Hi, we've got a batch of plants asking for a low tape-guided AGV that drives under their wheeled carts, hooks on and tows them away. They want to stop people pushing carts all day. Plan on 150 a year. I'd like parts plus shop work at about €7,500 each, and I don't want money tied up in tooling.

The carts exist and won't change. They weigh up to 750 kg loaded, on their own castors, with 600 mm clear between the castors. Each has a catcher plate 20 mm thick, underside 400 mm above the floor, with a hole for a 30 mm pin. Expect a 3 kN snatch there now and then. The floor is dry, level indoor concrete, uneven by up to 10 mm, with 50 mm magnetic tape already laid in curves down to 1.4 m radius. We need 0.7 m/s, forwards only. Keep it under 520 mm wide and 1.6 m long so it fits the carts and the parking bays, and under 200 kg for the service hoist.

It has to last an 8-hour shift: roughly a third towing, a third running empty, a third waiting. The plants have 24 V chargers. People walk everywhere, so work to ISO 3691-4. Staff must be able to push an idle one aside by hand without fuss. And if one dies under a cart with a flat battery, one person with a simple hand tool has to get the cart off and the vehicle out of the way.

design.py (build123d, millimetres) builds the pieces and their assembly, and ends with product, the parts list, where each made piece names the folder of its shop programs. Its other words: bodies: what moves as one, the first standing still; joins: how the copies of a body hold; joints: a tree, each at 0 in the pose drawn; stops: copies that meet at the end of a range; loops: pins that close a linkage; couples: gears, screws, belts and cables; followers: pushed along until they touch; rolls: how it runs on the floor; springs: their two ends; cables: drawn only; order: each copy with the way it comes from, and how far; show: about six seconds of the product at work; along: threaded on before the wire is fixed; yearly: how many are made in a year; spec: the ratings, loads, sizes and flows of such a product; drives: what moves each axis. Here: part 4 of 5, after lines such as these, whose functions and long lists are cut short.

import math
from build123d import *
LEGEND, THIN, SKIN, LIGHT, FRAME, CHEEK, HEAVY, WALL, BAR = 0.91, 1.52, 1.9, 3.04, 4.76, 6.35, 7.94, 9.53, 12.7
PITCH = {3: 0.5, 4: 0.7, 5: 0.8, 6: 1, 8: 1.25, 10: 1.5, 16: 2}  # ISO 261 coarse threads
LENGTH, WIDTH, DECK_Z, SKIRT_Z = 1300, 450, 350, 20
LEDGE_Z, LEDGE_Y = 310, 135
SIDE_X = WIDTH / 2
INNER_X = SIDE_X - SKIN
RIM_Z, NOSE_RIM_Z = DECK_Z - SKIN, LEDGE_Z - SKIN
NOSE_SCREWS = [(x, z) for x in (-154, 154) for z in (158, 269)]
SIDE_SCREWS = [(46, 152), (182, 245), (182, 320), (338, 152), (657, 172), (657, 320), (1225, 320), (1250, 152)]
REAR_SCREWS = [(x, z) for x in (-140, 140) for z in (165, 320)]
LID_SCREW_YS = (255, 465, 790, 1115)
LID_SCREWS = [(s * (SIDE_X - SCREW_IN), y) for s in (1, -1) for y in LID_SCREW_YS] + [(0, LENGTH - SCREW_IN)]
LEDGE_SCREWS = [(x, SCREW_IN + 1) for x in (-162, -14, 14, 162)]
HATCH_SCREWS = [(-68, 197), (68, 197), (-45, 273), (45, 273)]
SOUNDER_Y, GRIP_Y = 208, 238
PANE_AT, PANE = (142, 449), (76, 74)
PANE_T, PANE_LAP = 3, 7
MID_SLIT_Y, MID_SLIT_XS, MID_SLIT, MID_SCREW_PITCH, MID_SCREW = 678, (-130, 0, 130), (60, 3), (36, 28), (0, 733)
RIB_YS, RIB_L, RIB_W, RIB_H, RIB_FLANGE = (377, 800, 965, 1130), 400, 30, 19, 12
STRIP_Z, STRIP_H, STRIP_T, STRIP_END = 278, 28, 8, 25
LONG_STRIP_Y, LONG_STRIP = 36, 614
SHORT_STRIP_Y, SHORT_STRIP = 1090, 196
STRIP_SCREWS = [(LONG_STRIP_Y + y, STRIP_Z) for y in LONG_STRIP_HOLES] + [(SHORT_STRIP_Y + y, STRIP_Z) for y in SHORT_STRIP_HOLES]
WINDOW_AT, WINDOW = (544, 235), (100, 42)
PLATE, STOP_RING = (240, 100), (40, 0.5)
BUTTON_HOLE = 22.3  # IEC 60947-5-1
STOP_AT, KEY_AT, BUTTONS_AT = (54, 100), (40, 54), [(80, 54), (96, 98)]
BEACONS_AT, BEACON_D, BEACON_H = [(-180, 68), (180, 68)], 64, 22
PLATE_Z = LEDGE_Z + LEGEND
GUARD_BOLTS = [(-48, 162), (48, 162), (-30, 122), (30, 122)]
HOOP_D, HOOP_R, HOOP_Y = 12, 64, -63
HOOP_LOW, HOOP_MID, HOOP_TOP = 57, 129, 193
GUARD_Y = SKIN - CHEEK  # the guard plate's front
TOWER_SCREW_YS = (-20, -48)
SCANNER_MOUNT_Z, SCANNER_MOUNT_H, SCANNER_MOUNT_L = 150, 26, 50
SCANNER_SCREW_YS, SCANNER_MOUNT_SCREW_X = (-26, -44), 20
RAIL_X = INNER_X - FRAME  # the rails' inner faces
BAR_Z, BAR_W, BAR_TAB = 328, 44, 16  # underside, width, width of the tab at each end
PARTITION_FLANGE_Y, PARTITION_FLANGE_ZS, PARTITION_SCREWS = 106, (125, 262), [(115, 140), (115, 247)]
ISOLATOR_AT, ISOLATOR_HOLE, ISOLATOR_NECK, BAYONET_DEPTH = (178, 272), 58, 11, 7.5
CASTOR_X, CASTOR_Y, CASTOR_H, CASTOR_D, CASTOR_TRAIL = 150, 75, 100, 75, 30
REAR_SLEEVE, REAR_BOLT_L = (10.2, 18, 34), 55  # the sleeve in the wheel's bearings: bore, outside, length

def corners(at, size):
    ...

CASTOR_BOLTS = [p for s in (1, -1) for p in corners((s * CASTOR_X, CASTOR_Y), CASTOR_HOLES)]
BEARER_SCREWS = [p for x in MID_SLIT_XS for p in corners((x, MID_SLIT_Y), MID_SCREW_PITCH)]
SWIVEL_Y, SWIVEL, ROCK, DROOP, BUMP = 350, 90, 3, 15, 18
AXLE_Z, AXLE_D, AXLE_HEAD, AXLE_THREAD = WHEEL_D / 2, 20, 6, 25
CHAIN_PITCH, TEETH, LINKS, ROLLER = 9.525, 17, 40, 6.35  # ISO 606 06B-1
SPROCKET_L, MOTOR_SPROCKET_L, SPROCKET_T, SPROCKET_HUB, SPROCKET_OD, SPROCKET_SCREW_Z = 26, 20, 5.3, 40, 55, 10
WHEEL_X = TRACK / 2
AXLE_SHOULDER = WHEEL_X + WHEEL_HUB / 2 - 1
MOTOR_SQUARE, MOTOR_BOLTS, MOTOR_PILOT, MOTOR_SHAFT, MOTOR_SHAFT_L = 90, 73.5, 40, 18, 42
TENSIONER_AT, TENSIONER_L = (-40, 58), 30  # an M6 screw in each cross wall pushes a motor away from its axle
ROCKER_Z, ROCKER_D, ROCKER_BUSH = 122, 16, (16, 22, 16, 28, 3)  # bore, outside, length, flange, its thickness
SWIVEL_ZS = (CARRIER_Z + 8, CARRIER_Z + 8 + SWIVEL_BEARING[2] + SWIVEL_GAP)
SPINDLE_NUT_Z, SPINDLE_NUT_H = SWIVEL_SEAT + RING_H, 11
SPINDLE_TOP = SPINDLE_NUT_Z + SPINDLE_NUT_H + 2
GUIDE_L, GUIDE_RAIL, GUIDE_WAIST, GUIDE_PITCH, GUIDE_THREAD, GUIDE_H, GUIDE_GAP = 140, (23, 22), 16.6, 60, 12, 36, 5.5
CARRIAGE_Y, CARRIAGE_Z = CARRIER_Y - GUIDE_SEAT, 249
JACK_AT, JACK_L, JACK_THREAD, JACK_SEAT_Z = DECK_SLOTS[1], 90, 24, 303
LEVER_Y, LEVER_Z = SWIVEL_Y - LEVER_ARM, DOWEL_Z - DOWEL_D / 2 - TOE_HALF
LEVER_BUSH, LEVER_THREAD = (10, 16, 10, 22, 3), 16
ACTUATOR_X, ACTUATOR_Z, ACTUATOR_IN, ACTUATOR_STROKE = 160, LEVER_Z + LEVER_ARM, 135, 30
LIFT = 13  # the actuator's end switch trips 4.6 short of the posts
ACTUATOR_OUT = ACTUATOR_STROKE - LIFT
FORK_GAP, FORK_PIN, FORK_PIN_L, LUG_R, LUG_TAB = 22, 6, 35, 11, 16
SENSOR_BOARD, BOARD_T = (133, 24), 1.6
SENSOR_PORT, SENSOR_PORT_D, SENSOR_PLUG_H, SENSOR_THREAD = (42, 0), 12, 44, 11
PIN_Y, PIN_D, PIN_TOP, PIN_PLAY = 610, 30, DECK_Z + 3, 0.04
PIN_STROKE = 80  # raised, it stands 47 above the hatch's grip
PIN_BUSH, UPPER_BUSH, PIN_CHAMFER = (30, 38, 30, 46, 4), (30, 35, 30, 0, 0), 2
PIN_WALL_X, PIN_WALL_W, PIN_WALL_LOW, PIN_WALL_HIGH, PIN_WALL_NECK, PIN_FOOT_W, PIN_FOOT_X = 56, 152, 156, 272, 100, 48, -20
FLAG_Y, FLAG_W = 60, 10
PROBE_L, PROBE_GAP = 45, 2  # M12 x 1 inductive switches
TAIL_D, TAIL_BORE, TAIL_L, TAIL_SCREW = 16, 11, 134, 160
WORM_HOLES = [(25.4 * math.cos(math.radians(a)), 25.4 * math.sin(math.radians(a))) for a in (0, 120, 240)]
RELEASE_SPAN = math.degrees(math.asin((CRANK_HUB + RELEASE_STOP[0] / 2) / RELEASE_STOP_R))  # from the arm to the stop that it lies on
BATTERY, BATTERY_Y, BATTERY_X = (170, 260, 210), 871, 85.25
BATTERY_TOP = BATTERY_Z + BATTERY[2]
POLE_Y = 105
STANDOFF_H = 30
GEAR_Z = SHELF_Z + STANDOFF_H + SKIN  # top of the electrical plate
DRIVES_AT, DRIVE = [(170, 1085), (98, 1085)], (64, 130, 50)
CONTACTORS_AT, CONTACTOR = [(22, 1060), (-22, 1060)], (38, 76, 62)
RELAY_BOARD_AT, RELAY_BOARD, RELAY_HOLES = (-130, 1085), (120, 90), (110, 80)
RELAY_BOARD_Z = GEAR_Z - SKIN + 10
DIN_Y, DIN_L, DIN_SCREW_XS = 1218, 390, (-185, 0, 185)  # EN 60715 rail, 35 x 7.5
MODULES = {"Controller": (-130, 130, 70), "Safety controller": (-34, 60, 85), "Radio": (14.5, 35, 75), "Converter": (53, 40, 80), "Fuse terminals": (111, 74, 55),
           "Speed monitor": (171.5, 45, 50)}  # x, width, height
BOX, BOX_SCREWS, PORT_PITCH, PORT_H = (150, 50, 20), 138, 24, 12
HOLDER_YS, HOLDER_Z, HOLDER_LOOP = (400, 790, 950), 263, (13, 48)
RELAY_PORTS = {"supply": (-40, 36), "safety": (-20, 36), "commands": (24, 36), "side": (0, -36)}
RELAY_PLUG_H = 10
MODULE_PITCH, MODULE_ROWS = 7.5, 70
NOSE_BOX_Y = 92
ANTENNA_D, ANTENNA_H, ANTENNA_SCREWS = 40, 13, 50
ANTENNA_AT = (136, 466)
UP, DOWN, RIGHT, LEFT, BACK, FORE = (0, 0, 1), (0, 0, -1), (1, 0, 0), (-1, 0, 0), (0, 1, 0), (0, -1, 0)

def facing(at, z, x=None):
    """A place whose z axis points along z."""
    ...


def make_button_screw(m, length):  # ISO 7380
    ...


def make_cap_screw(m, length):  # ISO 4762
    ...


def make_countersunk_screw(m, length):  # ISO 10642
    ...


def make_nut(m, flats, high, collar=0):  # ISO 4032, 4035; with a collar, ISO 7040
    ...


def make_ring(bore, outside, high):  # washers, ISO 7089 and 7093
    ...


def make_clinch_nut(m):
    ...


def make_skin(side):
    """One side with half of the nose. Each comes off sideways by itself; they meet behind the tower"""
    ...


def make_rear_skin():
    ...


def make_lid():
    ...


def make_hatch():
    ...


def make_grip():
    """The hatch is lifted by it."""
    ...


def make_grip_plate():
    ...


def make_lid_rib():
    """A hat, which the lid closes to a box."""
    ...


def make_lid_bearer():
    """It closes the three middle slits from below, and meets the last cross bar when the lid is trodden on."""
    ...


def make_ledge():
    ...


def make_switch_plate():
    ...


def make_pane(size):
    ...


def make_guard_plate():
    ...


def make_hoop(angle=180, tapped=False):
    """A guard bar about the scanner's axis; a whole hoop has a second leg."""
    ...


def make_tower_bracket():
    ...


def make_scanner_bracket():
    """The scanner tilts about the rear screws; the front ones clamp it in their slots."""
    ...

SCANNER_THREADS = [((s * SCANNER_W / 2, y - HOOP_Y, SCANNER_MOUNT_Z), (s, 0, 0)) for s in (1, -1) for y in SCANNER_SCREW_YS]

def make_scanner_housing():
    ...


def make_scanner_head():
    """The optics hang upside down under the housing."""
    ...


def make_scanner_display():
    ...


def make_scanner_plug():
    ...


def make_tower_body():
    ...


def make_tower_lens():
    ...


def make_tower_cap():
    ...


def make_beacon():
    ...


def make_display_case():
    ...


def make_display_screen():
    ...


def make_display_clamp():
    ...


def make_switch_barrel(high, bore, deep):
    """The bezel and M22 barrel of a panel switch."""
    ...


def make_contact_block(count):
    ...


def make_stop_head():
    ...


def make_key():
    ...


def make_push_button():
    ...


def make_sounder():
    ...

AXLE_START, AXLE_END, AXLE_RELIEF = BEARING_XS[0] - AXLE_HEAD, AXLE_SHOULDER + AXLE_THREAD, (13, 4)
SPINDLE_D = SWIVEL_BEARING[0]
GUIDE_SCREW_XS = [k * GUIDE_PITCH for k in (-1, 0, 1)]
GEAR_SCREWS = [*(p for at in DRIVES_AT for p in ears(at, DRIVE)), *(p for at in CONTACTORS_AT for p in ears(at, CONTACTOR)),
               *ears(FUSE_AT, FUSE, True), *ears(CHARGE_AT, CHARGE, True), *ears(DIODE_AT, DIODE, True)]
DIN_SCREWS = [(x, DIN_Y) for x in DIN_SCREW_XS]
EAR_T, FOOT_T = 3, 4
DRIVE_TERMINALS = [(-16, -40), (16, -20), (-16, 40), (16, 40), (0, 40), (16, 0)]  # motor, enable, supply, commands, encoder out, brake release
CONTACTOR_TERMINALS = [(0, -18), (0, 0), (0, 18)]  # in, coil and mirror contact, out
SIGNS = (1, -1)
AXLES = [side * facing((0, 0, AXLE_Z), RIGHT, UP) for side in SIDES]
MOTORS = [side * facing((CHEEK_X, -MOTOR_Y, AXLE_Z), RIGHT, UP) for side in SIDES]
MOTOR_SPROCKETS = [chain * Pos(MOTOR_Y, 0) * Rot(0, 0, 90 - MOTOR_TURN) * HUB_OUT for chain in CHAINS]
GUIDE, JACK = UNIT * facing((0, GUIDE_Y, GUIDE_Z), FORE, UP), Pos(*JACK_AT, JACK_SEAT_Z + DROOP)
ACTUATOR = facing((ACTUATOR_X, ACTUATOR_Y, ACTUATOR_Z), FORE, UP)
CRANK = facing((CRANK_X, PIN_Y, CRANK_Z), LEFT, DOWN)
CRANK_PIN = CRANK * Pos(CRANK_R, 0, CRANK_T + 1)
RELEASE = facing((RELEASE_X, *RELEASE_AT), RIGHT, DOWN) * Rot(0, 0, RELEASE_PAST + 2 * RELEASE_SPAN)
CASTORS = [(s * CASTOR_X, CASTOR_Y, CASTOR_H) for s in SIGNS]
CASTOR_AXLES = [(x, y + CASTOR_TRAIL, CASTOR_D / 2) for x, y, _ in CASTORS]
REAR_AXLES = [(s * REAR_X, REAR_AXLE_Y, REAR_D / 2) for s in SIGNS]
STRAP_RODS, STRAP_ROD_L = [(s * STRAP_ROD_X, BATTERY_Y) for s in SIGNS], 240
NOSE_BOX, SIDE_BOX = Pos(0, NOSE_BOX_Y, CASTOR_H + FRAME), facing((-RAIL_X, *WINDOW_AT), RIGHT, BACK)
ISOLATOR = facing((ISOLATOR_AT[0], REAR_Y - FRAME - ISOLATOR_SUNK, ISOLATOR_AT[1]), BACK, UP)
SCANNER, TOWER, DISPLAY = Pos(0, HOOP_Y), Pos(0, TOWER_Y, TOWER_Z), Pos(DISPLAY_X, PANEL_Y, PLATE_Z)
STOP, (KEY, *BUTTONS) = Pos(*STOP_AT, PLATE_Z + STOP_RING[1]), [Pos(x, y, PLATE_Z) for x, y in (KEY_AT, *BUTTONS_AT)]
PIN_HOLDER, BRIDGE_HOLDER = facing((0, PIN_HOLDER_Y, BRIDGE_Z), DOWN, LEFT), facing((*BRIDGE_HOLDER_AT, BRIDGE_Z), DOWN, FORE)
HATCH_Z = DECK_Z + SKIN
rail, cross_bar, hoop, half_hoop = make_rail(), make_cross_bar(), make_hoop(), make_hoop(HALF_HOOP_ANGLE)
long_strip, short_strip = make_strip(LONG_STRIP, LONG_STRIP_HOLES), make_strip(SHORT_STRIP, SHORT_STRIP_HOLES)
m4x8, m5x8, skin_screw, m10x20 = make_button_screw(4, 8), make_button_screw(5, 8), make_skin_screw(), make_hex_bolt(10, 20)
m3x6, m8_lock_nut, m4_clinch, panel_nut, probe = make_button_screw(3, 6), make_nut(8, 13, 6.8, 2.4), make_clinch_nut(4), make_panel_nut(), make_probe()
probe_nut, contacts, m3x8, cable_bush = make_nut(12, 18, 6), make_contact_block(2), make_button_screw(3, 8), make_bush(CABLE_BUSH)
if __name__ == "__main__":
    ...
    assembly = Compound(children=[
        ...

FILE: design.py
        *[Pos(*ANTENNA_AT, BAR_Z + EAR_T) * Pos(0, s * ANTENNA_SCREWS / 2) * m4x8 for s in SIGNS],  # Antenna screw

        Pos() * make_skin(1),  # Window skin-1
        Pos() * make_skin(-1),  # Plain skin-1
        Pos() * make_rear_skin(),  # Rear skin-1
        *[facing((x, 0, z), FORE) * skin_screw for x, z in NOSE_SCREWS],  # Skin screw
        *[facing((s * SIDE_X, y, z), (s, 0, 0)) * skin_screw for s in SIGNS for y, z in SIDE_SCREWS],  # Skin screw
        *[facing((x, LENGTH, z), BACK) * skin_screw for x, z in REAR_SCREWS],  # Skin screw
        *[facing((s * SIDE_X, LONG_STRIP_Y, STRIP_Z), (s, 0, 0), BACK) * long_strip for s in SIGNS],  # Long strip
        *[facing((s * SIDE_X, SHORT_STRIP_Y, STRIP_Z), (s, 0, 0), BACK) * short_strip for s in SIGNS],  # Short strip
        *[facing((s * (SIDE_X + STRIP_T), y, z), (s, 0, 0)) * make_countersunk_screw(5, 16) for s in SIGNS for y, z in STRIP_SCREWS],  # Strip screw
        facing((INNER_X, *WINDOW_AT), LEFT, BACK) * make_pane(WINDOW),  # Side pane-1
        *[facing((x, y, RIM_Z - SKIN), DOWN) * make_clinch_nut(5) for x, y in LID_SCREWS],  # Lid clinch nut
        *[facing((x, y, NOSE_RIM_Z - SKIN), DOWN) * m4_clinch for x, y in LEDGE_SCREWS],  # Ledge clinch nut
        Pos() * make_lid(),  # Lid-1
        *[Pos(0, y, RIM_Z) * make_lid_rib() for y in RIB_YS],  # Lid rib
        Pos(0, 0, RIM_Z) * make_lid_bearer(),  # Lid bearer-1
        *[Pos(x, y, DECK_Z) * m3x8 for x, y in BEARER_SCREWS],  # Bearer screw
        Pos(*MID_SCREW, DECK_Z) * m5x8,  # Bearer centre screw-1
        *[Pos(x, y, DECK_Z) * m5x8 for x, y in LID_SCREWS],  # Lid screw
        Pos(*PANE_AT, RIM_Z - PANE_T) * make_pane(PANE),  # Deck pane-1
        *[facing((x, y, RIM_Z), DOWN) * m4_clinch for x, y in HATCH_SCREWS],  # Hatch clinch nut
        Pos(0, 0, DECK_Z) * make_hatch(),  # Hatch-1
        *[Pos(x, y, HATCH_Z) * m4x8 for x, y in HATCH_SCREWS],  # Hatch screw
        Pos(0, GRIP_Y, HATCH_Z) * make_grip(),  # Hatch grip-1
        facing((0, GRIP_Y, DECK_Z), DOWN) * make_grip_plate(),  # Grip plate-1
        facing((0, GRIP_Y, DECK_Z - LIGHT), DOWN) * make_nut(6, 10, 5.2, 1.8),  # Grip nut-1
        Pos(0, SOUNDER_Y, HATCH_Z) * make_sounder(),  # Sounder-1
        Pos(0, SOUNDER_Y, DECK_Z) * panel_nut,  # Sounder nut-1

        Pos() * make_ledge(),  # Ledge-1
        *[Pos(x, y, LEDGE_Z) * m4x8 for x, y in LEDGE_SCREWS],  # Ledge screw
        Pos(0, 0, LEDGE_Z) * make_switch_plate(),  # Switch plate-1
        Pos(*STOP_AT, PLATE_Z) * make_ring(BUTTON_HOLE, *STOP_RING),  # Stop ring-1
        STOP * make_switch_barrel(13, 18, 7),  # Stop button-1
        STOP * make_stop_head(),  # Stop button head-1
        STOP * contacts,  # Stop button contacts-1
        KEY * make_switch_barrel(18, 19, 16),  # Key switch-1
        KEY * make_key(),  # Key-1
        KEY * make_contact_block(3),  # Key switch contacts-1
        *[at * make_switch_barrel(12, 22.5, 10) for at in BUTTONS],  # Push button
        *[at * make_push_button() for at in BUTTONS],  # Push button cap
        *[at * contacts for at in BUTTONS],  # Push button contacts
        *[Pos(x, y, LEDGE_Z) * make_beacon() for x, y in BEACONS_AT],  # Beacon
        *[Pos(x, y, NOSE_RIM_Z) * panel_nut for x, y in (STOP_AT, KEY_AT, *BUTTONS_AT, *BEACONS_AT)],  # Panel nut
        DISPLAY * make_display_case(),  # Display-1
        DISPLAY * make_display_screen(),  # Display screen-1
        DISPLAY * make_display_clamp(),  # Display clamp-1

        Pos() * make_guard_plate(),  # Guard plate-1
        Pos(0, HOOP_Y, HOOP_LOW) * hoop,  # Lower hoop-1
        *[Pos(0, HOOP_Y, HOOP_MID) * Rot(0, turn, 0) * half_hoop for turn in (0, 180)],  # Half hoop
        Pos(0, HOOP_Y, HOOP_TOP) * make_hoop(tapped=True),  # Upper hoop-1
        *[facing((x, SKIN + FRAME, z), BACK) * make_cap_screw(5, 10) for x, z in GUARD_BOLTS],  # Guard screw
        Pos() * make_scanner_bracket(),  # Scanner bracket-1
        *[facing((s * SCANNER_MOUNT_SCREW_X, GUARD_Y - LIGHT, SCANNER_MOUNT_Z), FORE) * m5x8 for s in SIGNS],  # Scanner bracket screw
        SCANNER * make_scanner_housing(),  # Scanner-1
        SCANNER * make_scanner_head(),  # Scanner optics-1
        SCANNER * make_scanner_display(),  # Scanner display-1
        SCANNER * make_scanner_plug(),  # Scanner plug-1
        *[SCANNER * facing(at, way) * Pos(0, 0, LIGHT) * make_button_screw(5, 10) for at, way in SCANNER_THREADS],  # Scanner screw
        Pos() * make_tower_bracket(),  # Tower bracket-1
        *[facing((s * (HOOP_R + HOOP_D / 2 + LIGHT), y, HOOP_TOP), (s, 0, 0)) * make_button_screw(4, 12) for s in SIGNS for y in TOWER_SCREW_YS],  # Tower bracket screw
        TOWER * make_tower_body(),  # Signal tower-1
        TOWER * make_tower_lens(),  # Signal tower lens-1
        TOWER * make_tower_cap(),  # Signal tower cap-1
        TOWER * Pos(0, 0, -LIGHT) * panel_nut,  # Tower nut-1
    ])


# ---------------------------------------------------------------- Pieces
YELLOW, BLACK, GREY, ZINC = "#e8cf1c paint", "black plastic", "light grey plastic", "zinc steel"
FRAME_PAINT = "dark grey paint"
S235, DC01, C45 = "mild steel S235", "steel DC01", "steel C45"


def thread(male, d, start, end, pitch=None):
    return {"male": male, "d": d, "pitch": pitch or PITCH[d], "from": list(start), "to": list(end)}


def along_z(male, d, start, end, pitch=None):
    return [thread(male, d, (0, 0, start), (0, 0, end), pitch)]


def bought(name, finish, material, grams, threads=()):
    return {"bought": name, "finish": finish, "material": material, "grams": grams, "threads": list(threads)}


def bush(size, grams):
    return bought("flanged sintered bush {} x {} x {}, flange {} x {}".format(*size), "bronze", "sintered bronze SINT-A50, oil-soaked", grams)


def shoulder_screw(d, length, m, thread_length, grams):
    return bought(f"shoulder screw {d} x {length}, M{m}, ISO 7379, 12.9, with locking patch", "blackened steel", "alloy steel 12.9", grams, along_z(True, m, 0, -thread_length))


MADE = {
    (S235, FRAME_PAINT): ["Rail", "Nose member", "Guard stay", "Battery tray", "Rear member", "Cross bar", "Cheek", "Cross wall", "Chain guard end", "Bridge", "Jack cup", "Actuator lug",
                          "Lever shaft", "Lever toe", "Lever arm", "Pin plate", "Pin bracket", "Release hanger", "Rear wheel bracket"],
    (S235, ZINC): ["Axle housing", "Inner sleeve", "Outer sleeve", "Axle spacer", "Spindle spacer", "Swivel sleeve", "Pin housing", "Pin collar", "Pin tail", "Crank", "Battery strap", "Battery locator",
                   "Grip plate", "Isolator bracket", "Release arm"],
    (S235, YELLOW): ["Guard plate", "Scanner bracket"],
    ("structural steel S355", YELLOW): ["Lower hoop", "Half hoop", "Upper hoop"],
    (S235, "black paint"): ["Tower bracket"],
    (DC01, YELLOW): ["Window skin", "Plain skin", "Rear skin", "Lid", "Lid rib", "Hatch", "Ledge"],
    ("galvanised steel DX51D", ZINC): ["Electrical plate", "Chain guard"],
    (C45, "blackened steel"): ["Axle", "Spindle"],
    (C45, "steel"): ["Rocker pin"],
    (C45, ZINC): ["Release shaft"],
    ("alloy steel 42CrMo4", "steel"): ["Tow pin"],
    ("stainless steel 304", "stainless steel"): ["Hatch grip"],
    ("spring steel", "blackened steel"): ["Suspension spring", "Pin spring"],
    ("aluminium 6061-T6", "aluminium"): ["Carrier", "Guide block", "Post"],
    ("aluminium 5052-H32", "aluminium"): ["Switch plate", "Sensor lid", "Nose partition"],
    ("aluminium 5052-H32", "black paint"): ["Lid bearer"],
    ("acetal (POM)", BLACK): ["Sensor housing"],
    ("HDPE", "#12804a plastic"): ["Long strip", "Short strip"],
    ("acrylic", BLACK): ["Deck pane"],
    ("acrylic", "clear"): ["Side pane"],
    ("FR4", "green plastic"): ["Sensor board", "Relay board"],
}

# Screws in tapped holes, set screws and plain nuts are set with medium-strength thread locker.
STANDARD = {
    "ISO7380 M3x6": ["Relay board screw", "Sensor board screw"], "ISO7380 M3x8": ["Bearer screw"], "ISO7380 M3x10": ["Sensor lid screw"],
    "ISO7380 M4x8": ["Unit screw", "Mounting rail screw", "Box screw", "Antenna screw", "Hatch screw", "Ledge screw", "Cable holder screw", "Isolator screw"], "ISO7380 M4x12": ["Tower bracket screw"],
    "ISO7380 M5x8": ["Chain guard screw", "Lid screw", "Scanner bracket screw", "Electrical plate screw", "Bearer centre screw"], "ISO7380 M5x10": ["Scanner screw"], "ISO7380 M6x16": ["Housing screw"],
    "ISO4762 M3x16": ["Angle sensor screw"], "ISO4762 M5x10": ["Guard screw", "Sensor screw"], "ISO4762 M6x30": ["Carriage screw"], "ISO4762 M6x50": ["Guide rail screw"],
    "ISO4762 M8x16": ["Pin housing screw"], "ISO4762 M8x20": ["Motor screw", "Crank roller screw"], "ISO4762 M8x25": ["Guide block bolt", "Post bolt"], f"ISO4762 M10x{TAIL_SCREW}": ["Pin tail screw"],
    "ISO10642 M5x16": ["Strip screw"], "ISO10642 M6x16": ["Pin motor screw"], "ISO2338 4x24": ["Crank cross pin", "Release cross pin"], "ISO2338 12x40": ["Spindle finger"],
    "ISO4017 M8x20": ["Castor bolt"], "ISO4017 M10x20": ["Bridge bolt", "Pin plate bolt"], "ISO4026 M5x8": ["Sprocket set screw"],
    f"ISO4017 M6x{TENSIONER_L}": ["Tension screw"], "ISO4032 M6": ["Tension nut"], f"ISO4017 M10x{REAR_BOLT_L}": ["Rear wheel bolt"], "ISO7040 M10": ["Rear wheel nut"],
    "ISO2338 12x24": ["Release peg"], "ISO2338 8x16": ["Release stop"], "ISO7380 M4x6": ["Partition screw"],
    "ISO7040 M5": ["Actuator pin nut"], "ISO7040 M8": ["Castor nut", "Strap nut"], "ISO7040 M16": ["Wheel nut"], "ISO7040 M6": ["Grip nut"], "ISO4032 M8": ["Rod nut"], "ISO4035 M12x1": ["Sensor nut"],
    "ISO7089 M4": ["Isolator washer"], "ISO7089 M5": ["Sensor washer"], "ISO7089 M6": ["Actuator pin washer"], "ISO7089 M8": ["Motor washer"], "ISO7089 M16": ["Wheel washer"], "ISO2338 12x32": ["Lift dowel", "Stop dowel"], f"ROD M8x{STRAP_ROD_L}": ["Strap rod"],
    "CLINCH M4": ["Plate clinch nut", "Ledge clinch nut", "Hatch clinch nut"], "CLINCH M5": ["Lid clinch nut"], "STANDOFF M3x10": ["Board standoff"],
    "BEARING 6204": ["Wheel bearing inner", "Wheel bearing outer"], "BEARING 608": ["Crank roller inner", "Crank roller outer"],
}
CASTOR_NAME = "swivel castor 75 x 25, polyurethane tread, 100 high, plate 77 x 67, 75 kg"
REAR_NAME = "wheel 100 x 30, polyurethane tread, on two ball bearings and a sleeve for M10, 150 kg"
WHEEL_NAME = "drive wheel 150 x 40, polyurethane on a solid aluminium web, bore 20 with keyway, 200 kg"
MOTOR_NAME = "brushless DC gear motor 24 V 200 W, 30:1, 100 rpm, 16 N m, shaft 18 for 800 N overhung, with encoder and a brake of 8.7 N m at the shaft"
BEARING_NAME = "deep groove ball bearing 6208-2RS, 40 x 80 x 18"
ACTUATOR_NAME = f"electric linear actuator 24 V, 1500 N, 6 mm/s, stroke {ACTUATOR_STROKE}, self-locking, with end switches and their signals"
WORM_NAME = "worm gear motor 24 V 3 A, 30 rpm, 9 N m, 25 N m at the start, self-locking"
GUIDE_NAME = f"profile rail and carriage 25, long flanged, {GUIDE_L} long, 32.7 kN, both screwed from below"
ANGLE_NAME = "magnetic encoder ring and reader 81, bore 40, absolute 18 bit, SSI, 5 V 0.1 A"
STOP_NAME = "emergency stop button, 22 mm barrel, 30 mm mushroom, twist release"
KEY_NAME = "key switch, 22 mm barrel, three maintained positions"
BUTTON_NAME = "flush push button, 22 mm barrel, momentary"
ISOLATOR_NAME = "battery isolator switch 24 V 100 A, M22 neck, removable knob"
DISPLAY_NAME = "touch panel 24 V 5 W, 4 inch"
SCANNER_NAME = "safety laser scanner 24 V 6 W, 270 degrees, 3 m, two OSSD outputs, a warning output, eight field sets chosen by three pairs of inputs"
TOWER_NAME = "signal tower 24 V 2 W, 40 mm, one red tier, M22 stem"
M22 = 1.5  # pitch of the panel devices' barrels
BOUGHT = {
    "Castor plate": bought(CASTOR_NAME, ZINC, "steel", 153),
    "Castor fork": bought(CASTOR_NAME, ZINC, "steel", 194),
    "Castor wheel": bought(CASTOR_NAME, "dark grey plastic", "polyurethane on polyamide", 87),
    "Rear wheel sleeve": bought(REAR_NAME, "steel", "steel", 46),
    "Rear wheel": bought(REAR_NAME, "dark grey plastic", "polyurethane on polyamide", 256),
    "Wheel hub": bought(WHEEL_NAME, "aluminium", "aluminium", 625),
    "Tyre": bought(WHEEL_NAME, "#8a5a2b plastic", "polyurethane 92 Shore A", 250),
    "Gearmotor": bought(MOTOR_NAME, "black paint", "aluminium", 3900, [thread(False, 8, (x, y, 0), (x, y, -18)) for x, y in corners((0, 0), (MOTOR_BOLTS, MOTOR_BOLTS))]),
    "Motor shaft": bought(MOTOR_NAME, "steel", "steel", 145),
    "Axle sprocket": bought(f"sprocket 06B-1, {TEETH} teeth, bore {AXLE_D}, keyway 6", "steel", C45, 205),
    "Motor sprocket": bought(f"sprocket 06B-1, {TEETH} teeth, bore {MOTOR_SHAFT}, keyway 6", "steel", C45, 170,
                             [thread(False, 5, (SPROCKET_HUB / 2, 0, SPROCKET_SCREW_Z), (MOTOR_SHAFT / 2, 0, SPROCKET_SCREW_Z))]),
    "Chain": bought(f"roller chain 06B-1, simplex, {LINKS} pitches", "grey steel", "steel", 157),
    "Sprocket key": bought("parallel key DIN6885 A 6 x 6 x 20, steel C45", "steel", C45, 5.3),
    "Wheel key": bought("parallel key DIN6885 A 6 x 6 x 32, steel C45", "steel", C45, 8.7),
    "Housing circlip": bought("bore circlip DIN 472 47 x 1.75, groove 49.5 x 1.85", "blackened steel", "spring steel", 7.5),
    "Carrier circlip": bought("bore circlip DIN 472 80 x 2.5, groove 83.5 x 2.65", "blackened steel", "spring steel", 22),
    "Rocker circlip": bought("shaft circlip DIN 471 16 x 1", "blackened steel", "spring steel", 0.7),
    "Swivel bearing inner": bought(BEARING_NAME, "steel", "bearing steel 100Cr6", 130),
    "Swivel bearing outer": bought(BEARING_NAME, "steel", "bearing steel 100Cr6", 240),
    "Spindle nut": bought("shaft nut KMK 8 with locking insert, M40 x 1.5", "blackened steel", "steel", 110, along_z(False, SPINDLE_D, 0, SPINDLE_NUT_H, 1.5)),
    "Rocker bush": bush(ROCKER_BUSH, 24), "Lever bush": bush(LEVER_BUSH, 12), "Lower pin bush": bush(PIN_BUSH, 98),
    "Upper pin bush": bought("sintered bush 30 x 35 x 30", "bronze", "sintered bronze SINT-A50, oil-soaked", 50),
    "Wiper": bought("snap-in rod wiper 30 x 38 x 5 / 7, for a groove to ISO 6195 A", "black rubber", "rubber NBR", 3),
    "Cord grip": bought("split snap-in strain-relief bushing for a 10 mm hole and a 4 mm lead", BLACK, "PA6", 1),
    "Buffer": bought("rubber sleeve 11.5 x 18 x 15, 90 Shore A", "black rubber", "rubber NBR", 3),
    "Cable bush": bought("snap bushing for a 30 mm hole, bore 26, 14 long", BLACK, "PA6", 3),
    "Sensor socket": bought("M12 panel socket and plug, 5 poles, keyed, with 100 mm leads to a JST GH plug", "nickel", "brass", 35, along_z(True, 12, 0, -SENSOR_THREAD, 1)),
    "Guide rail": bought(GUIDE_NAME, "steel", "bearing steel 100Cr6", 450, [thread(False, 6, (x, 0, 0), (x, 0, GUIDE_THREAD)) for x in GUIDE_SCREW_XS]),
    "Carriage": bought(GUIDE_NAME, "steel", "bearing steel 100Cr6", 800),
    "Jack screw": bought(f"socket head screw M8 x {JACK_L}, fully threaded, 8.8, with locking patch", ZINC, "steel 8.8", 36, along_z(True, 8, 0, -JACK_L)),
    "Lever pivot": shoulder_screw(10, 16, 8, 13, 24), "Actuator pin": shoulder_screw(FORK_PIN, FORK_PIN_L, 5, 9.5, 10),
    "Angle sensor": bought(ANGLE_NAME, ZINC, "zinc", 32),
    "Angle ring": bought(ANGLE_NAME, "blackened steel", "steel", 384),
    "Inductive switch": bought("inductive proximity switch M12 x 1, 24 V, 4 mm, PNP", "nickel", "brass", 30, along_z(True, 12, 0, PROBE_L, 1)),
    "Lift actuator": bought(ACTUATOR_NAME, "aluminium", "aluminium", 760),
    "Lift actuator rod": bought(ACTUATOR_NAME, "aluminium", "aluminium", 80),
    "Pin motor": bought(WORM_NAME, ZINC, "zinc", 1600, [thread(False, 6, (x, y, 0), (x, y, -14)) for x, y in WORM_HOLES]),
    "Pin motor shaft": bought(WORM_NAME, "steel", "steel", 42),
    "Battery": bought("sealed lead battery 12 V 65 Ah", "dark grey plastic", "ABS", 21000),
    "Skin screw": bought("flanged button head screw M5 x 8, ISO 7380-2", ZINC, "steel 10.9", 2.5, along_z(True, 5, 0, -8)),
    "Standoff": bought("steel standoff M5 x 30, hexagon, male and female", ZINC, "steel", 12, along_z(True, 5, 0, -8) + along_z(False, 5, STANDOFF_H, STANDOFF_H - 10)),
    "Motor drive": bought("brushless motor drive 24 V, 12 A rated, 25 A peak, with safe torque off, encoder output, brake output and a 24 V input that frees the brake while it is off", "black paint", "aluminium", 420),
    "Contactor": bought("DC contactor 24 V 80 A with mirror contact", BLACK, "PA6", 300),
    "Main fuse": bought("fuse holder with strip fuse 40 A 32 V", BLACK, "PA6", 60),
    "Charge relay": bought("charging relay 24 V 30 A with a 30 A fuse and a signal contact; its coil has terminals of its own", BLACK, "PA6", 120),
    "Charge diode": bought("blocking diode module 40 V 30 A, ideal diode, 0.05 V drop", "black paint", "aluminium", 70),
    "Motor coupling": bought("terminal box 24 V 28 A with two pairs of keyed M23 hybrid connectors", "aluminium", "aluminium", 260),
    "Mounting rail": bought(f"mounting rail EN 60715, 35 x 7.5, {DIN_L} long", ZINC, "steel", 140),
    "Controller": bought("programmable controller 24 V 8 W, 24 inputs, 16 transistor outputs, RS-485, SSI and CAN, rail clip", "dark grey plastic", "PC-ABS", 450),
    "Safety controller": bought("safety controller 24 V 4 W, 20 inputs, 10 outputs and 2 force-guided relay outputs of 6 A, safety bus, rail clip", "#e8b000 plastic", "PC-ABS", 320),
    "Speed monitor": bought("safe speed and angle monitor 24 V 2.5 W, two encoder inputs, one SSI listener, safety bus, rail clip", "#e8b000 plastic", "PC-ABS", 160),
    "Radio": bought("wireless LAN client 24 V 4 W, rail clip", "dark grey plastic", "PC-ABS", 200),
    "Converter": bought("DC converter 18 to 36 V in, 24 V 5 A out, remote on and off, battery cut-off at 22 V, rail clip", "aluminium", "aluminium", 450),
    "Fuse terminals": bought("terminal block 32 V 60 A with six blade fuses and a minus bar, rail clip", GREY, "PA6", 200),
    "Isolator": bought(ISOLATOR_NAME, BLACK, "PA6", 170, along_z(True, 22, 0, ISOLATOR_NECK, M22)),
    "Isolator knob": bought(ISOLATOR_NAME, "red plastic", "PA6", 9),
    "Plug box": bought("terminal box 24 V 8 A with ten keyed M12 connectors", "#e8b000 plastic", "PA6", 230),
    "Battery gauge": bought("battery gauge and hour meter 24 V 0.5 W", GREY, "ABS", 110),
    **{name: bought(f"charging socket {pin} mm, 32 V 32 A, insulated, with two contacts that sense the plug, M12 x 1", BLACK, "PA6", 12, along_z(True, 12, 0, -22, 1)) for name, pin in (("Plus socket", 4), ("Minus socket", 6))},
    "Cable holder": bought("cable bundle holder 48 x 13, screw fixing", BLACK, "PA6", 4),
    "Antenna": bought("low-profile antenna 2.4 and 5 GHz", BLACK, "ABS", 35),
    "Sounder": bought("panel sounder 24 V 0.5 W, 22 mm, with plug", BLACK, "PA6", 20, along_z(True, 22, 0, -16, M22)),
    "Stop button": bought(STOP_NAME, BLACK, "PA6", 14, along_z(True, 22, 0, -14, M22)),
    "Stop ring": bought("plain yellow backing ring 40 x 22.3 for an emergency stop", "#f2d400 plastic", "PC", 0.5),
    "Stop button head": bought(STOP_NAME, "red plastic", "PA6", 12),
    "Stop button contacts": bought("clip-on contact block 24 V 3 A, 2 NC", "grey plastic", "PA6", 28),
    "Key switch": bought(KEY_NAME, BLACK, "PA6", 30, along_z(True, 22, 0, -14, M22)),
    "Key": bought(KEY_NAME, BLACK, "PA6", 22),
    "Key switch contacts": bought("clip-on contact block 24 V 3 A, 3 NO", "grey plastic", "PA6", 38),
    "Push button": bought(BUTTON_NAME, BLACK, "PA6", 12, along_z(True, 22, 0, -14, M22)),
    "Push button cap": bought(BUTTON_NAME, BLACK, "PA6", 3),
    "Push button contacts": bought("clip-on contact block 24 V 3 A, 1 NO + 1 NC", "grey plastic", "PA6", 28),
    "Beacon": bought("low LED beacon 24 V 2 W, amber, self-flashing, M22 stem", "#e05a14 plastic", "PC", 70, along_z(True, 22, 0, -14, M22)),
    **{name: bought("panel nut M22 x 1.5", BLACK, "PA6", 2, along_z(False, 22, 0, -5, M22)) for name in ("Panel nut", "Isolator nut", "Sounder nut", "Tower nut")},
    "Display": bought(DISPLAY_NAME, BLACK, "PC-ABS", 260),
    "Display screen": bought(DISPLAY_NAME, "#4a5a50 plastic", "glass", 14),
    "Display clamp": bought("clip-on clamping frame for a panel cut-out 106 x 80", BLACK, "PC-ABS", 22),
    "Scanner": bought(SCANNER_NAME, "#e8b000 paint", "aluminium", 600, [thread(False, 5, at, Vector(at) - Vector(way) * 8) for at, way in SCANNER_THREADS]),
    "Scanner optics": bought(SCANNER_NAME, BLACK, "PC", 230),
    "Scanner display": bought(SCANNER_NAME, GREY, "PC", 15),
    "Scanner plug": bought(SCANNER_NAME, BLACK, "PA6", 30),
    "Signal tower": bought(TOWER_NAME, GREY, "ABS", 90, along_z(True, 22, 0, -12, M22)),
    "Signal tower lens": bought(TOWER_NAME, "#b01818 plastic", "PC", 30),
    "Signal tower cap": bought(TOWER_NAME, GREY, "ABS", 15),
}
PIECES = {name: {"folder": name.lower().replace(" ", "_"), "material": material, "finish": finish} for (material, finish), names in MADE.items() for name in names}
PIECES |= {name: {"bought": size} for size, names in STANDARD.items() for name in names} | BOUGHT
for name in ("Lid screw", "Bearer screw", "Bearer centre screw", "Ledge screw", "Strip screw", "Scanner screw", "Tower bracket screw"):
    PIECES[name]["finish"] = ZINC
PIECES["Axle"]["threads"] = along_z(True, 16, AXLE_SHOULDER + AXLE_RELIEF[1], AXLE_END)
PIECES["Spindle"]["threads"] = along_z(True, SPINDLE_D, SPINDLE_NUT_Z, SPINDLE_TOP, 1.5)


# ---------------------------------------------------------------- Bodies, joints and order
def some(name, first, last=None):
    """The copies first to last of a piece."""
    return [f"{name}-{k}" for k in range(first, (last or first) + 1)]


def share(name, k, each=1):
    """The copies of a piece that belong to side k."""
    return some(name, (k - 1) * each + 1, k * each)


def every(name, count):
    return some(name, 1, count)


def joined(how, others, *bases):
    return [[other, base, how] for other in others for base in bases]


def put(copies, way, travel, **more):
    return {"put": [copies] if isinstance(copies, str) else copies, "from": list(way), "travel": travel, **more}


def group(name, first, *steps):
    return {"group": name, "steps": [{"put": [first] if isinstance(first, str) else first}, *steps]}


def joint(name, kind, on, moves, at, axis, reach=None, **more):
    return {"name": name, "type": kind, "on": on, "moves": moves, "at": list(at), "axis": list(axis), **({"range": list(reach)} if reach else {}), **more}


HANDS = {1: "left", 2: "right"}  # seen along the way of travel; the left side is +x
OUT = {1: RIGHT, 2: LEFT}
LID_NUTS = len(LID_SCREW_YS)
SIDE_COUNT, NOSE_COUNT = len(SIDE_SCREWS), len(NOSE_SCREWS)

BODIES = {
    "frame": ["Rail-1"],
    "carrier": ["Carrier-1", "Swivel sleeve-1", "Carrier circlip-1", "Angle sensor-1", "Carriage-1", *every("Swivel bearing outer", 2), *every("Stop dowel", 2), *every("Buffer", 2),
                *every("Angle sensor screw", 2), *every("Carriage screw", 4), *every("Lift dowel", 2)],
    "jack": ["Jack screw-1"],
    "spindle": ["Spindle-1", "Spindle finger-1", "Angle ring-1", "Spindle nut-1", "Spindle spacer-1", "Rocker pin-1", *every("Rocker circlip", 2), *every("Swivel bearing inner", 2), *every("Cable bush", 3)],
    "cradle": [*(c for name, count in (("Cheek", 2), ("Cross wall", 2), ("Chain guard end", 2), ("Rocker bush", 2), ("Axle housing", 2), ("Housing screw", 8), ("Wheel bearing outer", 4), ("Outer sleeve", 2),
                                       ("Housing circlip", 2), ("Gearmotor", 2), ("Motor washer", 8), ("Motor screw", 8), ("Chain", 2), ("Chain guard", 2), ("Chain guard screw", 4),
                                       ("Sensor housing", 1), ("Sensor board", 1), ("Sensor board screw", 2), ("Sensor lid", 1), ("Sensor socket", 1), ("Sensor nut", 1),
                                       ("Sensor lid screw", 4), ("Sensor washer", 2), ("Sensor screw", 2), ("Tension screw", 2), ("Tension nut", 2))
                 for c in every(name, count))],
    **{f"{hand} wheel": [*(f"{name}-{k}" for name in ("Axle", "Inner sleeve", "Axle spacer", "Sprocket key", "Wheel key", "Axle sprocket", "Wheel hub", "Tyre", "Wheel washer", "Wheel nut")),
                         *share("Wheel bearing inner", k, 2)] for k, hand in HANDS.items()},
    **{f"{hand} motor": [f"Motor shaft-{k}", f"Motor sprocket-{k}", f"Sprocket set screw-{k}"] for k, hand in HANDS.items()},
    "lever": ["Lever shaft-1", *every("Lever toe", 2), *every("Lever arm", 2), *every("Lever pivot", 2), "Actuator pin-2", "Actuator pin nut-2", *some("Actuator pin washer", 3, 4)],
    "actuator": ["Lift actuator-1"],
    "actuator rod": ["Lift actuator rod-1"],
    "tow pin": ["Tow pin-1", "Pin collar-1", "Pin tail-1", "Pin tail screw-1"],
    "crank": ["Pin motor shaft-1", "Crank-1", "Crank cross pin-1", "Crank roller inner-1", "Crank roller screw-1"],
    "roller": ["Crank roller outer-1"],
    "release": ["Release shaft-1", "Release arm-1", "Release peg-1", "Release cross pin-1"],
    **{f"{hand} castor": [f"Castor fork-{k}"] for k, hand in HANDS.items()},
    **{f"{hand} castor wheel": [f"Castor wheel-{k}"] for k, hand in HANDS.items()},
    **{f"{hand} rear wheel": [f"Rear wheel-{k}"] for k, hand in HANDS.items()},
    "stop head": ["Stop button head-1"], "key": ["Key-1"], "start cap": ["Push button cap-1"], "reset cap": ["Push button cap-2"], "isolator knob": ["Isolator knob-1"],
}
RELEASE_TURN = 360 - 2 * RELEASE_SPAN
JOINTS = [
    joint("suspension", "slide", "frame", "carrier", (0, SWIVEL_Y + CARRIAGE_Y, CARRIAGE_Z), UP, (-DROOP, BUMP)),
    joint("jack", "screw", "carrier", "jack", JACK.position, DOWN, (0, (DROOP + LIFT) / PITCH[8] * 360), pitch=PITCH[8], after={"lift": LIFT}),
    joint("swivel", "hinge", "carrier", "spindle", (0, SWIVEL_Y, SWIVEL_ZS[0]), UP, (-SWIVEL, SWIVEL)),
    joint("rocker", "hinge", "spindle", "cradle", (0, SWIVEL_Y, ROCKER_Z), BACK, (-ROCK, ROCK), holds_by="load", after={"lift": LIFT}),
    *[joint(f"{hand} wheel", "hinge", "cradle", f"{hand} wheel", (AXLES[k - 1] * Pos(0, 0, WHEEL_X)).position, RIGHT) for k, hand in HANDS.items()],
    *[joint(f"{hand} motor", "hinge", "cradle", f"{hand} motor", MOTORS[k - 1].position, RIGHT) for k, hand in HANDS.items()],
    joint("lever", "hinge", "frame", "lever", (0, LEVER_Y, LEVER_Z), RIGHT),
    joint("actuator eye", "hinge", "frame", "actuator", ACTUATOR.position, RIGHT),
    joint("lift", "slide", "actuator", "actuator rod", (ACTUATOR_X, LEVER_Y, ACTUATOR_Z), FORE, (-ACTUATOR_OUT, LIFT)),
    joint("tow pin", "slide", "frame", "tow pin", (0, PIN_Y, PIN_TOP), UP, (0, PIN_STROKE)),
    joint("pin crank", "hinge", "frame", "crank", CRANK.position, RIGHT),
    joint("roller", "hinge", "crank", "roller", CRANK_PIN.position, RIGHT),
    joint("pin release", "hinge", "frame", "release", RELEASE.position, RIGHT, (0, RELEASE_TURN), holds_by="hand", after={"pin crank": 180}),
    *[joint(f"{hand} castor", "hinge", "frame", f"{hand} castor", CASTORS[k - 1], UP) for k, hand in HANDS.items()],
    *[joint(f"{hand} castor wheel", "hinge", f"{hand} castor", f"{hand} castor wheel", CASTOR_AXLES[k - 1], RIGHT) for k, hand in HANDS.items()],
    *[joint(f"{hand} rear wheel", "hinge", "frame", f"{hand} rear wheel", REAR_AXLES[k - 1], RIGHT) for k, hand in HANDS.items()],
    joint("stop", "slide", "frame", "stop head", STOP.position, DOWN, (0, 4)),
    joint("key", "hinge", "frame", "key", KEY.position, DOWN, (-60, 60)),  # brakes free, off, run
    *[joint(name, "slide", "frame", f"{name} cap", at.position, DOWN, (0, 3)) for name, at in zip(("start", "reset"), BUTTONS)],
    joint("isolator", "hinge", "frame", "isolator knob", ISOLATOR.position, FORE, (0, 90)),
]
JOINS = [
    *joined("weld", ["Nose member-1", "Battery tray-1", "Rear member-1", *every("Cross bar", 3)], "Rail-1", "Rail-2"),
    *joined("weld", every("Guard stay", 2), "Nose member-1"), *joined("weld", every("Rear wheel bracket", 2), "Rear member-1"),
    *joined("weld", every("Cross wall", 2), "Cheek-1", "Cheek-2"), *[[f"Chain guard end-{k}", f"Cheek-{k}", "weld"] for k in HANDS],
    *joined("weld", [*every("Actuator lug", 2), "Jack cup-1"], "Bridge-1"),
    *joined("weld", every("Lever toe", 2) + every("Lever arm", 2), "Lever shaft-1"),
    *joined("weld", ["Lower hoop-1", "Upper hoop-1", *every("Half hoop", 2)], "Guard plate-1"),
    *joined("weld", ["Pin bracket-1", "Release hanger-1"], "Pin plate-1"), *joined("weld", every("Lid rib", len(RIB_YS)), "Lid-1"),
    *[[f"Rocker bush-{k}", f"Cross wall-{k}", "press"] for k in HANDS],
    *[[ring, f"Axle-{k}", "press"] for k in HANDS for ring in share("Wheel bearing inner", k, 2)],
    *joined("press", [*every("Swivel bearing inner", 2), *every("Cable bush", 3), "Spindle finger-1"], "Spindle-1"),
    ["Crank cross pin-1", "Crank-1", "press"],
    *joined("press", ["Release peg-1", "Release cross pin-1"], "Release arm-1"), ["Release stop-1", "Release hanger-1", "press"],
    ["Cord grip-1", "Nose partition-1", "snap"],
    *joined("press", every("Lift dowel", 2) + every("Stop dowel", 2), "Carrier-1"),
    *[[f"Buffer-{k}", f"Stop dowel-{k}", "press"] for k in HANDS],
    *joined("press", every("Lever bush", 2), "Bridge-1"),
    *joined("press", ["Lower pin bush-1", "Upper pin bush-1"], "Pin housing-1"), ["Wiper-1", "Pin housing-1", "snap"],
    *[[f"Housing circlip-{k}", f"Axle housing-{k}", "snap"] for k in HANDS],
    ["Carrier circlip-1", "Carrier-1", "snap"], *joined("snap", every("Rocker circlip", 2), "Rocker pin-1"),
    *joined("press", every("Plate clinch nut", len(GEAR_SCREWS + DIN_SCREWS)) + every("Board standoff", 4), "Electrical plate-1"),
    *joined("press", share("Lid clinch nut", 1, LID_NUTS) + some("Ledge clinch nut", 3, 4), "Window skin-1"),
    *joined("press", share("Lid clinch nut", 2, LID_NUTS) + some("Ledge clinch nut", 1, 2), "Plain skin-1"),
    *joined("press", some("Lid clinch nut", len(LID_SCREWS)), "Rear skin-1"),
    *joined("press", every("Hatch clinch nut", 4), "Lid-1"),
    *joined("snap", [f"{name}-1" for name in MODULES], "Mounting rail-1"),
    *[[f"{name} contacts-{k}", f"{name}-{k}", "clamp"] for name, k in (("Stop button", 1), ("Key switch", 1), ("Push button", 1), ("Push button", 2))],
    ["Display clamp-1", "Display-1", "clamp"], ["Display screen-1", "Display-1", "glue"],
    ["Side pane-1", "Window skin-1", "glue"], ["Deck pane-1", "Lid-1", "glue"],
]


def axle_steps(k):
    """One stub axle in its housing, built on the bench."""
    out, rings = OUT[k], [[f"Wheel bearing {ring}-{2 * k - 2 + n}" for ring in ("inner", "outer")] for n in (1, 2)]
    return [group(f"axle {k}", f"Axle-{k}", put(rings[0], out, 170), put(f"Inner sleeve-{k}", out, 160), put(f"Outer sleeve-{k}", out, 160), put(rings[1], out, 130)),
            group(f"hub {k}", f"Axle housing-{k}", put(f"@axle {k}", out, 80), put(f"Housing circlip-{k}", out, 120))]


def side_steps(k):
    """The motor hangs on its two outer screws, which stay slack."""
    out = OUT[k]
    return [put(f"@hub {k}", out, 80), put(share("Housing screw", k, 4), out, 30),
            group(f"tensioner {k}", f"Tension screw-{3 - k}", put(f"Tension nut-{3 - k}", (0, SIGNS[k - 1], 0), 30)), put(f"@tensioner {k}", (0, -SIGNS[k - 1], 0), 20),
            put([f"Gearmotor-{k}", f"Motor shaft-{k}"], OUT[3 - k], 200), put(share("Motor washer", k, 4)[1::2], out, 30), put(share("Motor screw", k, 4)[1::2], out, 40)]


def wheel_steps(k):
    """With the chain on, the tension screw sets 2 mm of sag and is locked; then all four motor screws are tightened. The guard slides in behind the wheel."""
    out, inner_washers = OUT[k], share("Motor washer", k, 4)[::2]
    return [put(f"Axle spacer-{k}", out, 120), put(f"Sprocket key-{k}", UP, 20), put(f"Axle sprocket-{k}", out, 110), put(f"Motor sprocket-{k}", out, 40),
            put(f"Sprocket set screw-{k}", (MOTOR_SPROCKETS[k - 1]).x_axis.direction, 20), {"put": [f"Chain-{k}"], "in_place": "wound"},
            *[{"put": [washer], "path": [[4 * out[0], 0, 0], [0, 0, aside], [40 * out[0], 0, 0]]} for washer, aside in zip(inner_washers, (-5, 5))],
            put(share("Motor screw", k, 4)[::2], out, 50), put(f"Wheel key-{k}", UP, 20),
            put([f"Wheel hub-{k}", f"Tyre-{k}"], out, 80), put(f"Wheel washer-{k}", out, 40), put(f"Wheel nut-{k}", out, 40),
            put(f"Chain guard-{k}", (0, -SIGNS[k - 1], 0), 260), put(share("Chain guard screw", k, 2), out, 20)]


def fork_steps(k):
    outer, inner = share("Actuator pin washer", k, 2)
    return [put(outer, RIGHT, 10), put(f"Actuator pin-{k}", RIGHT, 55), put(inner, LEFT, 20), put(f"Actuator pin nut-{k}", LEFT, 20)]


ORDER = [
    # The welded frame, its support wheels and the guard
    {"put": ["Rail-1"]},
    put(["Nose member-1", "Battery tray-1", "Rear member-1"], LEFT, 30), put("Rail-2", LEFT, 30), put(every("Cross bar", 3), UP, 30), put(every("Guard stay", 2) + every("Rear wheel bracket", 2), DOWN, 20),
    *[put([f"Castor plate-{k}", f"Castor fork-{k}", f"Castor wheel-{k}"], DOWN, 120) for k in HANDS],
    *[step for k in HANDS for step in (put([f"Rear wheel-{k}", f"Rear wheel sleeve-{k}"], OUT[k], 50), put(f"Rear wheel bolt-{k}", OUT[k], 70), put(f"Rear wheel nut-{k}", OUT[3 - k], 30))],
    *[{"put": [bolt for k in range(first, 5, 2) for bolt in share("Castor bolt", k, 2)], "path": [[0, 0, -22], [aside, 0, 0], [0, 0, -110]]} for first, aside in ((1, -12), (2, 12))],
    put(every("Castor nut", len(CASTOR_BOLTS)), UP, 30),
    group("guard", "Guard plate-1", put(["Lower hoop-1", "Upper hoop-1", *every("Half hoop", 2)], FORE, 20)),
    put("@guard", FORE, 30), put(every("Guard screw", 4), BACK, 200),
    *[step for k in HANDS for step in (put(share("Cable holder", k, len(HOLDER_YS)), OUT[3 - k], 100), put(share("Cable holder screw", k, len(HOLDER_YS)), OUT[3 - k], 100))],
    # The tow pin unit
    group("pin housing", "Pin housing-1", put("Upper pin bush-1", DOWN, 100), put("Lower pin bush-1", DOWN, 40), put("Wiper-1", UP, 20)),
    group("crank", "Crank-1", put(["Crank roller inner-1", "Crank roller outer-1"], LEFT, 20), put("Crank roller screw-1", LEFT, 30)),
    group("pin unit", "Pin plate-1", put(["Pin bracket-1", "Release hanger-1"], DOWN, 20), put("Release stop-1", LEFT, 20),
          put(["Pin motor-1", "Pin motor shaft-1"], RIGHT, 40), put(every("Pin motor screw", len(WORM_HOLES)), LEFT, 30),
          put("@crank", LEFT, 30), put("Crank cross pin-1", FORE, 30), put("@pin housing", UP, 90), put(every("Pin housing screw", 4), UP, 30),
          {"put": ["Pin collar-1"], "path": [[-10, 0, 0], [0, 0, -6], [0, -220, 0]]}, put("Tow pin-1", UP, 200), put("Pin spring-1", FORE, 60),
          put("Pin tail-1", DOWN, 150), put("Pin tail screw-1", DOWN, 170),
          put(every("Inductive switch", 2), RIGHT, 30), put(some("Sensor nut", 2, 3), RIGHT, 60), put("Cable holder-7", DOWN, 20), put("Cable holder screw-7", DOWN, 20)),
    put("@pin unit", DOWN, 350), put(every("Pin plate bolt", 4), DOWN, 30),
    group("release arm", "Release arm-1", put("Release peg-1", RIGHT, 20)),
    {"put": ["@release arm"], "path": [[0, 0, 20], [0, 140, 0], [0, 0, 250]]}, put("Release shaft-1", LEFT, 170), put("Release cross pin-1", -RELEASE.y_axis.direction, 30),
    # The drive unit
    *axle_steps(1), *axle_steps(2),
    group("sensor lid", "Sensor lid-1", put("Sensor socket-1", UP, 20), put("Sensor nut-1", DOWN, 20)),
    group("tape sensor", "Sensor housing-1", put("Sensor board-1", UP, 30), put(every("Sensor board screw", 2), UP, 30), put("@sensor lid", UP, 20), put(every("Sensor lid screw", 4), UP, 20)),
    group("spindle", "Spindle-1", put("Spindle finger-1", RIGHT, 20), put("Cable bush-1", FORE, 20), put("Cable bush-2", BACK, 20)),
    group("cradle", "Cheek-1", put(every("Cross wall", 2), LEFT, 20), put("Cheek-2", LEFT, 20), *[put(f"Chain guard end-{k}", OUT[k], 20) for k in HANDS],
          {"put": ["Rocker bush-1"], "path": [[0, -20, 0], [0, 0, 60]]}, {"put": ["Rocker bush-2"], "path": [[0, 20, 0], [0, 0, 60]]},
          put("@spindle", UP, 60), put("Rocker pin-1", BACK, 110), put("Rocker circlip-1", BACK, 10), put("Rocker circlip-2", FORE, 10),
          *side_steps(1), *side_steps(2), *wheel_steps(1), *wheel_steps(2),
          put("@tape sensor", FORE, 50), put(every("Sensor washer", 2), LEFT, 20), put(every("Sensor screw", 2), LEFT, 20)),
    group("carrier", "Carrier-1", *[put(f"Lift dowel-{k}", OUT[k], 30) for k in HANDS],
          put(["Swivel bearing inner-2", "Swivel bearing outer-2"], DOWN, 70), put("Spindle spacer-1", DOWN, 50), put("Swivel sleeve-1", DOWN, 50),
          put(["Swivel bearing inner-1", "Swivel bearing outer-1"], DOWN, 40), put("Carrier circlip-1", DOWN, 20), put(every("Stop dowel", 2), DOWN, 30), put(every("Buffer", 2), DOWN, 20),
          put(["Carriage-1", "Guide rail-1"], BACK, 20), put(every("Carriage screw", 4), BACK, 40), put("Guide block-1", BACK, 20), put(every("Guide rail screw", 3), BACK, 60)),
    group("lever", "Lever shaft-1", put("Lever toe-1", RIGHT, 80), put("Lever toe-2", LEFT, 80), put("Lever arm-1", RIGHT, 60), put("Lever arm-2", RIGHT, 40),
          put(["Lift actuator-1", "Lift actuator rod-1"], UP, 60), *fork_steps(2)),
    group("bridge", "Bridge-1", put(every("Actuator lug", 2), DOWN, 20), put("Lever bush-1", LEFT, 20), put("Lever bush-2", RIGHT, 20),
          put("Jack cup-1", UP, 40), put(every("Post", 2), DOWN, 20), put(every("Post bolt", 2), UP, 30), put("Antenna-1", UP, 20), put(every("Antenna screw", 2), UP, 20),
          put("Cable holder-8", DOWN, 20), put("Cable holder screw-8", DOWN, 20)),
    # The springs stand in their pockets, and a press brings the bridge down on them; its screws all go in from above
    group("drive unit", "@cradle", put("@carrier", UP, 110), put(["Angle ring-1", "Angle sensor-1"], UP, 40), put("Spindle nut-1", UP, 30), put(every("Angle sensor screw", 2), UP, 20),
          put("Cable bush-3", UP, 20), put(every("Suspension spring", 2), UP, 40), put("@bridge", UP, 150), put(every("Guide block bolt", 4), UP, 30), put("Jack screw-1", UP, 110),
          put("@lever", FORE, 320), *[put(f"Lever pivot-{k}", OUT[k], 40) for k in HANDS], *fork_steps(1)),
    put("@drive unit", DOWN, 360), put(every("Bridge bolt", 4), DOWN, 30),
    # The electrics
    put(every("Battery locator", 2), UP, 320), put(every("Strap rod", 2), UP, 40), put(some("Rod nut", 1, 2), DOWN, 20), put(some("Rod nut", 3, 4), UP, 240),
    group("electrical plate", "Electrical plate-1", put(every("Plate clinch nut", len(GEAR_SCREWS + DIN_SCREWS)), DOWN, 10), put(every("Board standoff", 4), DOWN, 20),
          put("Relay board-1", UP, 20), put(every("Relay board screw", 4), UP, 20), put([*every("Motor drive", 2), *every("Contactor", 2), "Main fuse-1", "Charge relay-1", "Charge diode-1"], UP, 20),
          put(every("Unit screw", len(GEAR_SCREWS)), UP, 20), put("Mounting rail-1", UP, 20), put(every("Mounting rail screw", 3), UP, 20), put([f"{name}-1" for name in MODULES], UP, 20)),
    put(every("Standoff", 4), UP, 20), put("@electrical plate", UP, 220), put(every("Electrical plate screw", 4), UP, 20),
    group("isolator", "Isolator bracket-1", put("Isolator-1", FORE, 30), put("Isolator nut-1", BACK, 30)),
    put("@isolator", UP, 100), *[{"put": every(name, 2), "path": [[0, -90, 0], [0, 0, 150]]} for name in ("Isolator washer", "Isolator screw")],
    put("Isolator knob-1", BACK, 45, turn={"at": list(ISOLATOR.position), "axis": FORE, "angle": 90}),
    put("Plug box-1", UP, 30), put(some("Box screw", 1, 2), UP, 20), put("Plug box-2", RIGHT, 20), put(some("Box screw", 3, 4), RIGHT, 20),
    group("partition", "Nose partition-1", put("Cord grip-1", BACK, 20)),
    put("@partition", UP, 240), *[put(share("Partition screw", k, len(PARTITION_SCREWS)), OUT[3 - k], 20) for k in HANDS],
    put("Motor coupling-1", LEFT, 20), {"put": some("Box screw", 7, 8), "path": [[-40, 0, 0], [0, -50, 0], [0, 0, 120]]},
    put(every("Battery", 2), UP, 320), put("Battery strap-1", UP, 30), put(every("Strap nut", 2), UP, 30),
    # The skins
    group("window skin", "Window skin-1", put(share("Lid clinch nut", 1, LID_NUTS) + some("Ledge clinch nut", 3, 4), DOWN, 10), put("Side pane-1", LEFT, 20)),
    group("plain skin", "Plain skin-1", put(share("Lid clinch nut", 2, LID_NUTS) + some("Ledge clinch nut", 1, 2), DOWN, 10)),
    put("@window skin", RIGHT, 240), put("@plain skin", LEFT, 240), put(every("Skin screw", NOSE_COUNT), FORE, 20),
    *[put(some("Skin screw", NOSE_COUNT + (k - 1) * SIDE_COUNT + 1, NOSE_COUNT + k * SIDE_COUNT), OUT[k], 20) for k in HANDS],
    group("rear skin", "Rear skin-1", put(some("Lid clinch nut", len(LID_SCREWS)), DOWN, 10)),
    put("@rear skin", BACK, 40), put(some("Skin screw", NOSE_COUNT + 2 * SIDE_COUNT + 1, NOSE_COUNT + 2 * SIDE_COUNT + len(REAR_SCREWS)), BACK, 20),
    *[step for k in HANDS for step in (put([f"Long strip-{k}", f"Short strip-{k}"], OUT[k], 20), put(share("Strip screw", k, len(STRIP_SCREWS)), OUT[k], 30))],
    put("Battery gauge-1", LEFT, 20), put(some("Box screw", 5, 6), LEFT, 20), put(["Plus socket-1", "Minus socket-1"], RIGHT, 40),
    # The scanner and the tower
    put("Scanner bracket-1", FORE, 150), put(every("Scanner bracket screw", 2), FORE, 20),
    put(["Scanner-1", "Scanner optics-1", "Scanner display-1", "Scanner plug-1"], UP, 300), *[put(share("Scanner screw", k, 2), OUT[k], 20) for k in HANDS],
    group("tower", "Tower bracket-1", put(["Signal tower-1", "Signal tower lens-1", "Signal tower cap-1"], UP, 20), put("Tower nut-1", DOWN, 20)),
    put("@tower", UP, 40), *[put(share("Tower bracket screw", k, 2), OUT[k], 20) for k in HANDS],

    # The ledge and the lid
    group("ledge", "Ledge-1", put("Switch plate-1", UP, 10), put("Stop ring-1", UP, 10), put(["Stop button-1", "Stop button head-1"], UP, 30), put(["Key switch-1", "Key-1"], UP, 30),
          *[put([f"Push button-{k}", f"Push button cap-{k}"], UP, 30) for k in (1, 2)], put(every("Beacon", 2), UP, 30), put(every("Panel nut", 6), DOWN, 30),
          put(["Stop button contacts-1", "Key switch contacts-1", *every("Push button contacts", 2)], DOWN, 20),
          put(["Display-1", "Display screen-1"], UP, 60), put("Display clamp-1", DOWN, 50)),
    put("@ledge", UP, 100), put(every("Ledge screw", 4), UP, 20),
    group("lid", "Lid-1", put(every("Lid rib", len(RIB_YS)), DOWN, 20), put([*every("Hatch clinch nut", 4), "Deck pane-1", "Lid bearer-1"], DOWN, 10),
          put([*every("Bearer screw", len(BEARER_SCREWS)), "Bearer centre screw-1"], UP, 20)),
    put("@lid", UP, 60), put(every("Lid screw", len(LID_SCREWS)), UP, 20),
    group("hatch", "Hatch-1", put(["Hatch grip-1", "Sounder-1"], UP, 40), put("Grip plate-1", DOWN, 20), put(["Grip nut-1", "Sounder nut-1"], DOWN, 40)),
    put("@hatch", UP, 50), put(every("Hatch screw", 4), UP, 20),
]


# ---------------------------------------------------------------- Cables
def cable(d, finish, *course):
    """A cable through corners that are rounded to 3.5 diameters. A body's name before a corner hands the cable over to that body in the bend."""
    points, bodies = [], ["frame"]
    for item in course:
        if isinstance(item, str):
            bodies[-1] = item
        else:
            points.append(Vector(item))
            bodies.append(bodies[-1])
    ways = [(b - a).normalized() for a, b in zip(points, points[1:])]
    through = [[bodies[0], points[0], ways[0]]]
    for k, (before, after) in enumerate(zip(ways, ways[1:]), 1):
        back = 3.5 * d * math.tan(math.radians(before.get_angle(after)) / 2)
        through += [[bodies[k - 1], points[k] - before * back, before], [bodies[k], points[k] + after * back, after]]
    return {"d": d, "finish": finish, "through": [*through, [bodies[-1], points[-1], ways[-1]]]}


def riser(at, z):
    """From a terminal straight up, or down, to the height z."""
    return [at, (at[0], at[1], z)]


def jumper(d, finish, start, end, z, bow=0):
    """Up, across and down; a bow takes it out along y, round the leads of its own row."""
    detour = [(at[0], at[1] + bow, z) for at in (start, end)] if bow else []
    return cable(d, finish, *riser(start, z), *detour, *riser(end, z)[::-1])


def terminal(at, size, place, aside=0):
    return at[0] + place[0] + aside, at[1] + place[1], GEAR_Z + size[2] + 6


def drive(k, n, aside=0):
    return terminal(DRIVES_AT[k - 1], DRIVE, DRIVE_TERMINALS[n], aside)


def contactor(k, n, aside=0):
    return terminal(CONTACTORS_AT[k - 1], CONTACTOR, CONTACTOR_TERMINALS[n], aside)


def module(name, n, row=-1):
    x, width, high = MODULES[name]
    return x + (n - int(width / MODULE_PITCH) / 2 + 1) * MODULE_PITCH, DIN_Y + row * MODULE_ROWS / 2, GEAR_Z + high - 18


def relay(name):
    return RELAY_BOARD_AT[0] + RELAY_PORTS[name][0], RELAY_BOARD_AT[1] + RELAY_PORTS[name][1], RELAY_BOARD_Z + BOARD_T + RELAY_PLUG_H


def pole(side, end):
    return side * BATTERY_X, BATTERY_Y + end * POLE_Y, BATTERY_TOP + 14


def port(box, column, row, lead=0):
    return tuple((box * Pos(column * PORT_PITCH, row * PORT_PITCH / 2, BOX[2] + PORT_H + lead)).position)


def side_port(column, row):
    return [port(SIDE_BOX, column, row, 40), port(SIDE_BOX, column, row)]


def nose_lead(d, start, column, row, bight, high, low):
    """From a unit under the ledge to its plug, in a loop that lets the ledge be laid aside. It stays ahead of the partition; bight is the x or the y at which it turns."""
    end = port(NOSE_BOX, column, row)
    turns = [(bight.get("x", at[0]), bight.get("y", at[1]), z) for at, z in ((start, high), (end, low))]
    return cable(d, GREY_CABLE, *riser(start, high), *turns, *riser(end, low)[::-1])


def lane(side, n, y):
    """Place n, counted from below, in the bundle along a rail."""
    return side * (RAIL_X - 8.5), y, HOLDER_Z + LANES[n]


def held(holder, n, reach=25):
    """Straight through place n of a holder that hangs over the drive bay."""
    return [tuple((holder * Pos(x, LANES[n], HOLDER_LOOP[0] - 2)).position) for x in (-reach, reach)]


def switch_lead(z, n, rise, row):
    """From one of the pin's switches up round the bracket's edge, and through the holder to its plug."""
    x, y, way = PIN_WALL_X + PROBE_L + 5, PIN_Y - FLAG_Y, held(PIN_HOLDER, n)
    return cable(4, BLACK_CABLE, (x, y, z), (x + 16, y, z), (x + 16, way[0][1], z + rise), *way, *side_port(0, row))


def nose_trunk(d, start, n):
    """Ahead of the side plug box it steps down two places, to pass under the ledge."""
    x, _, z = lane(-1, n, 0)
    y, low = NOSE_BOX_Y + 1 + 7 * (3 - n), CASTOR_H + FRAME + 14
    return cable(d, GREY_CABLE, *riser(start, z), lane(-1, n, start[1]), lane(-1, n, HOLDER_YS[0] + 130), lane(-1, n - 2, HOLDER_YS[0] + 30), lane(-1, n - 2, y), (x, y, low), (12 - BOX[0] / 2, y, low))
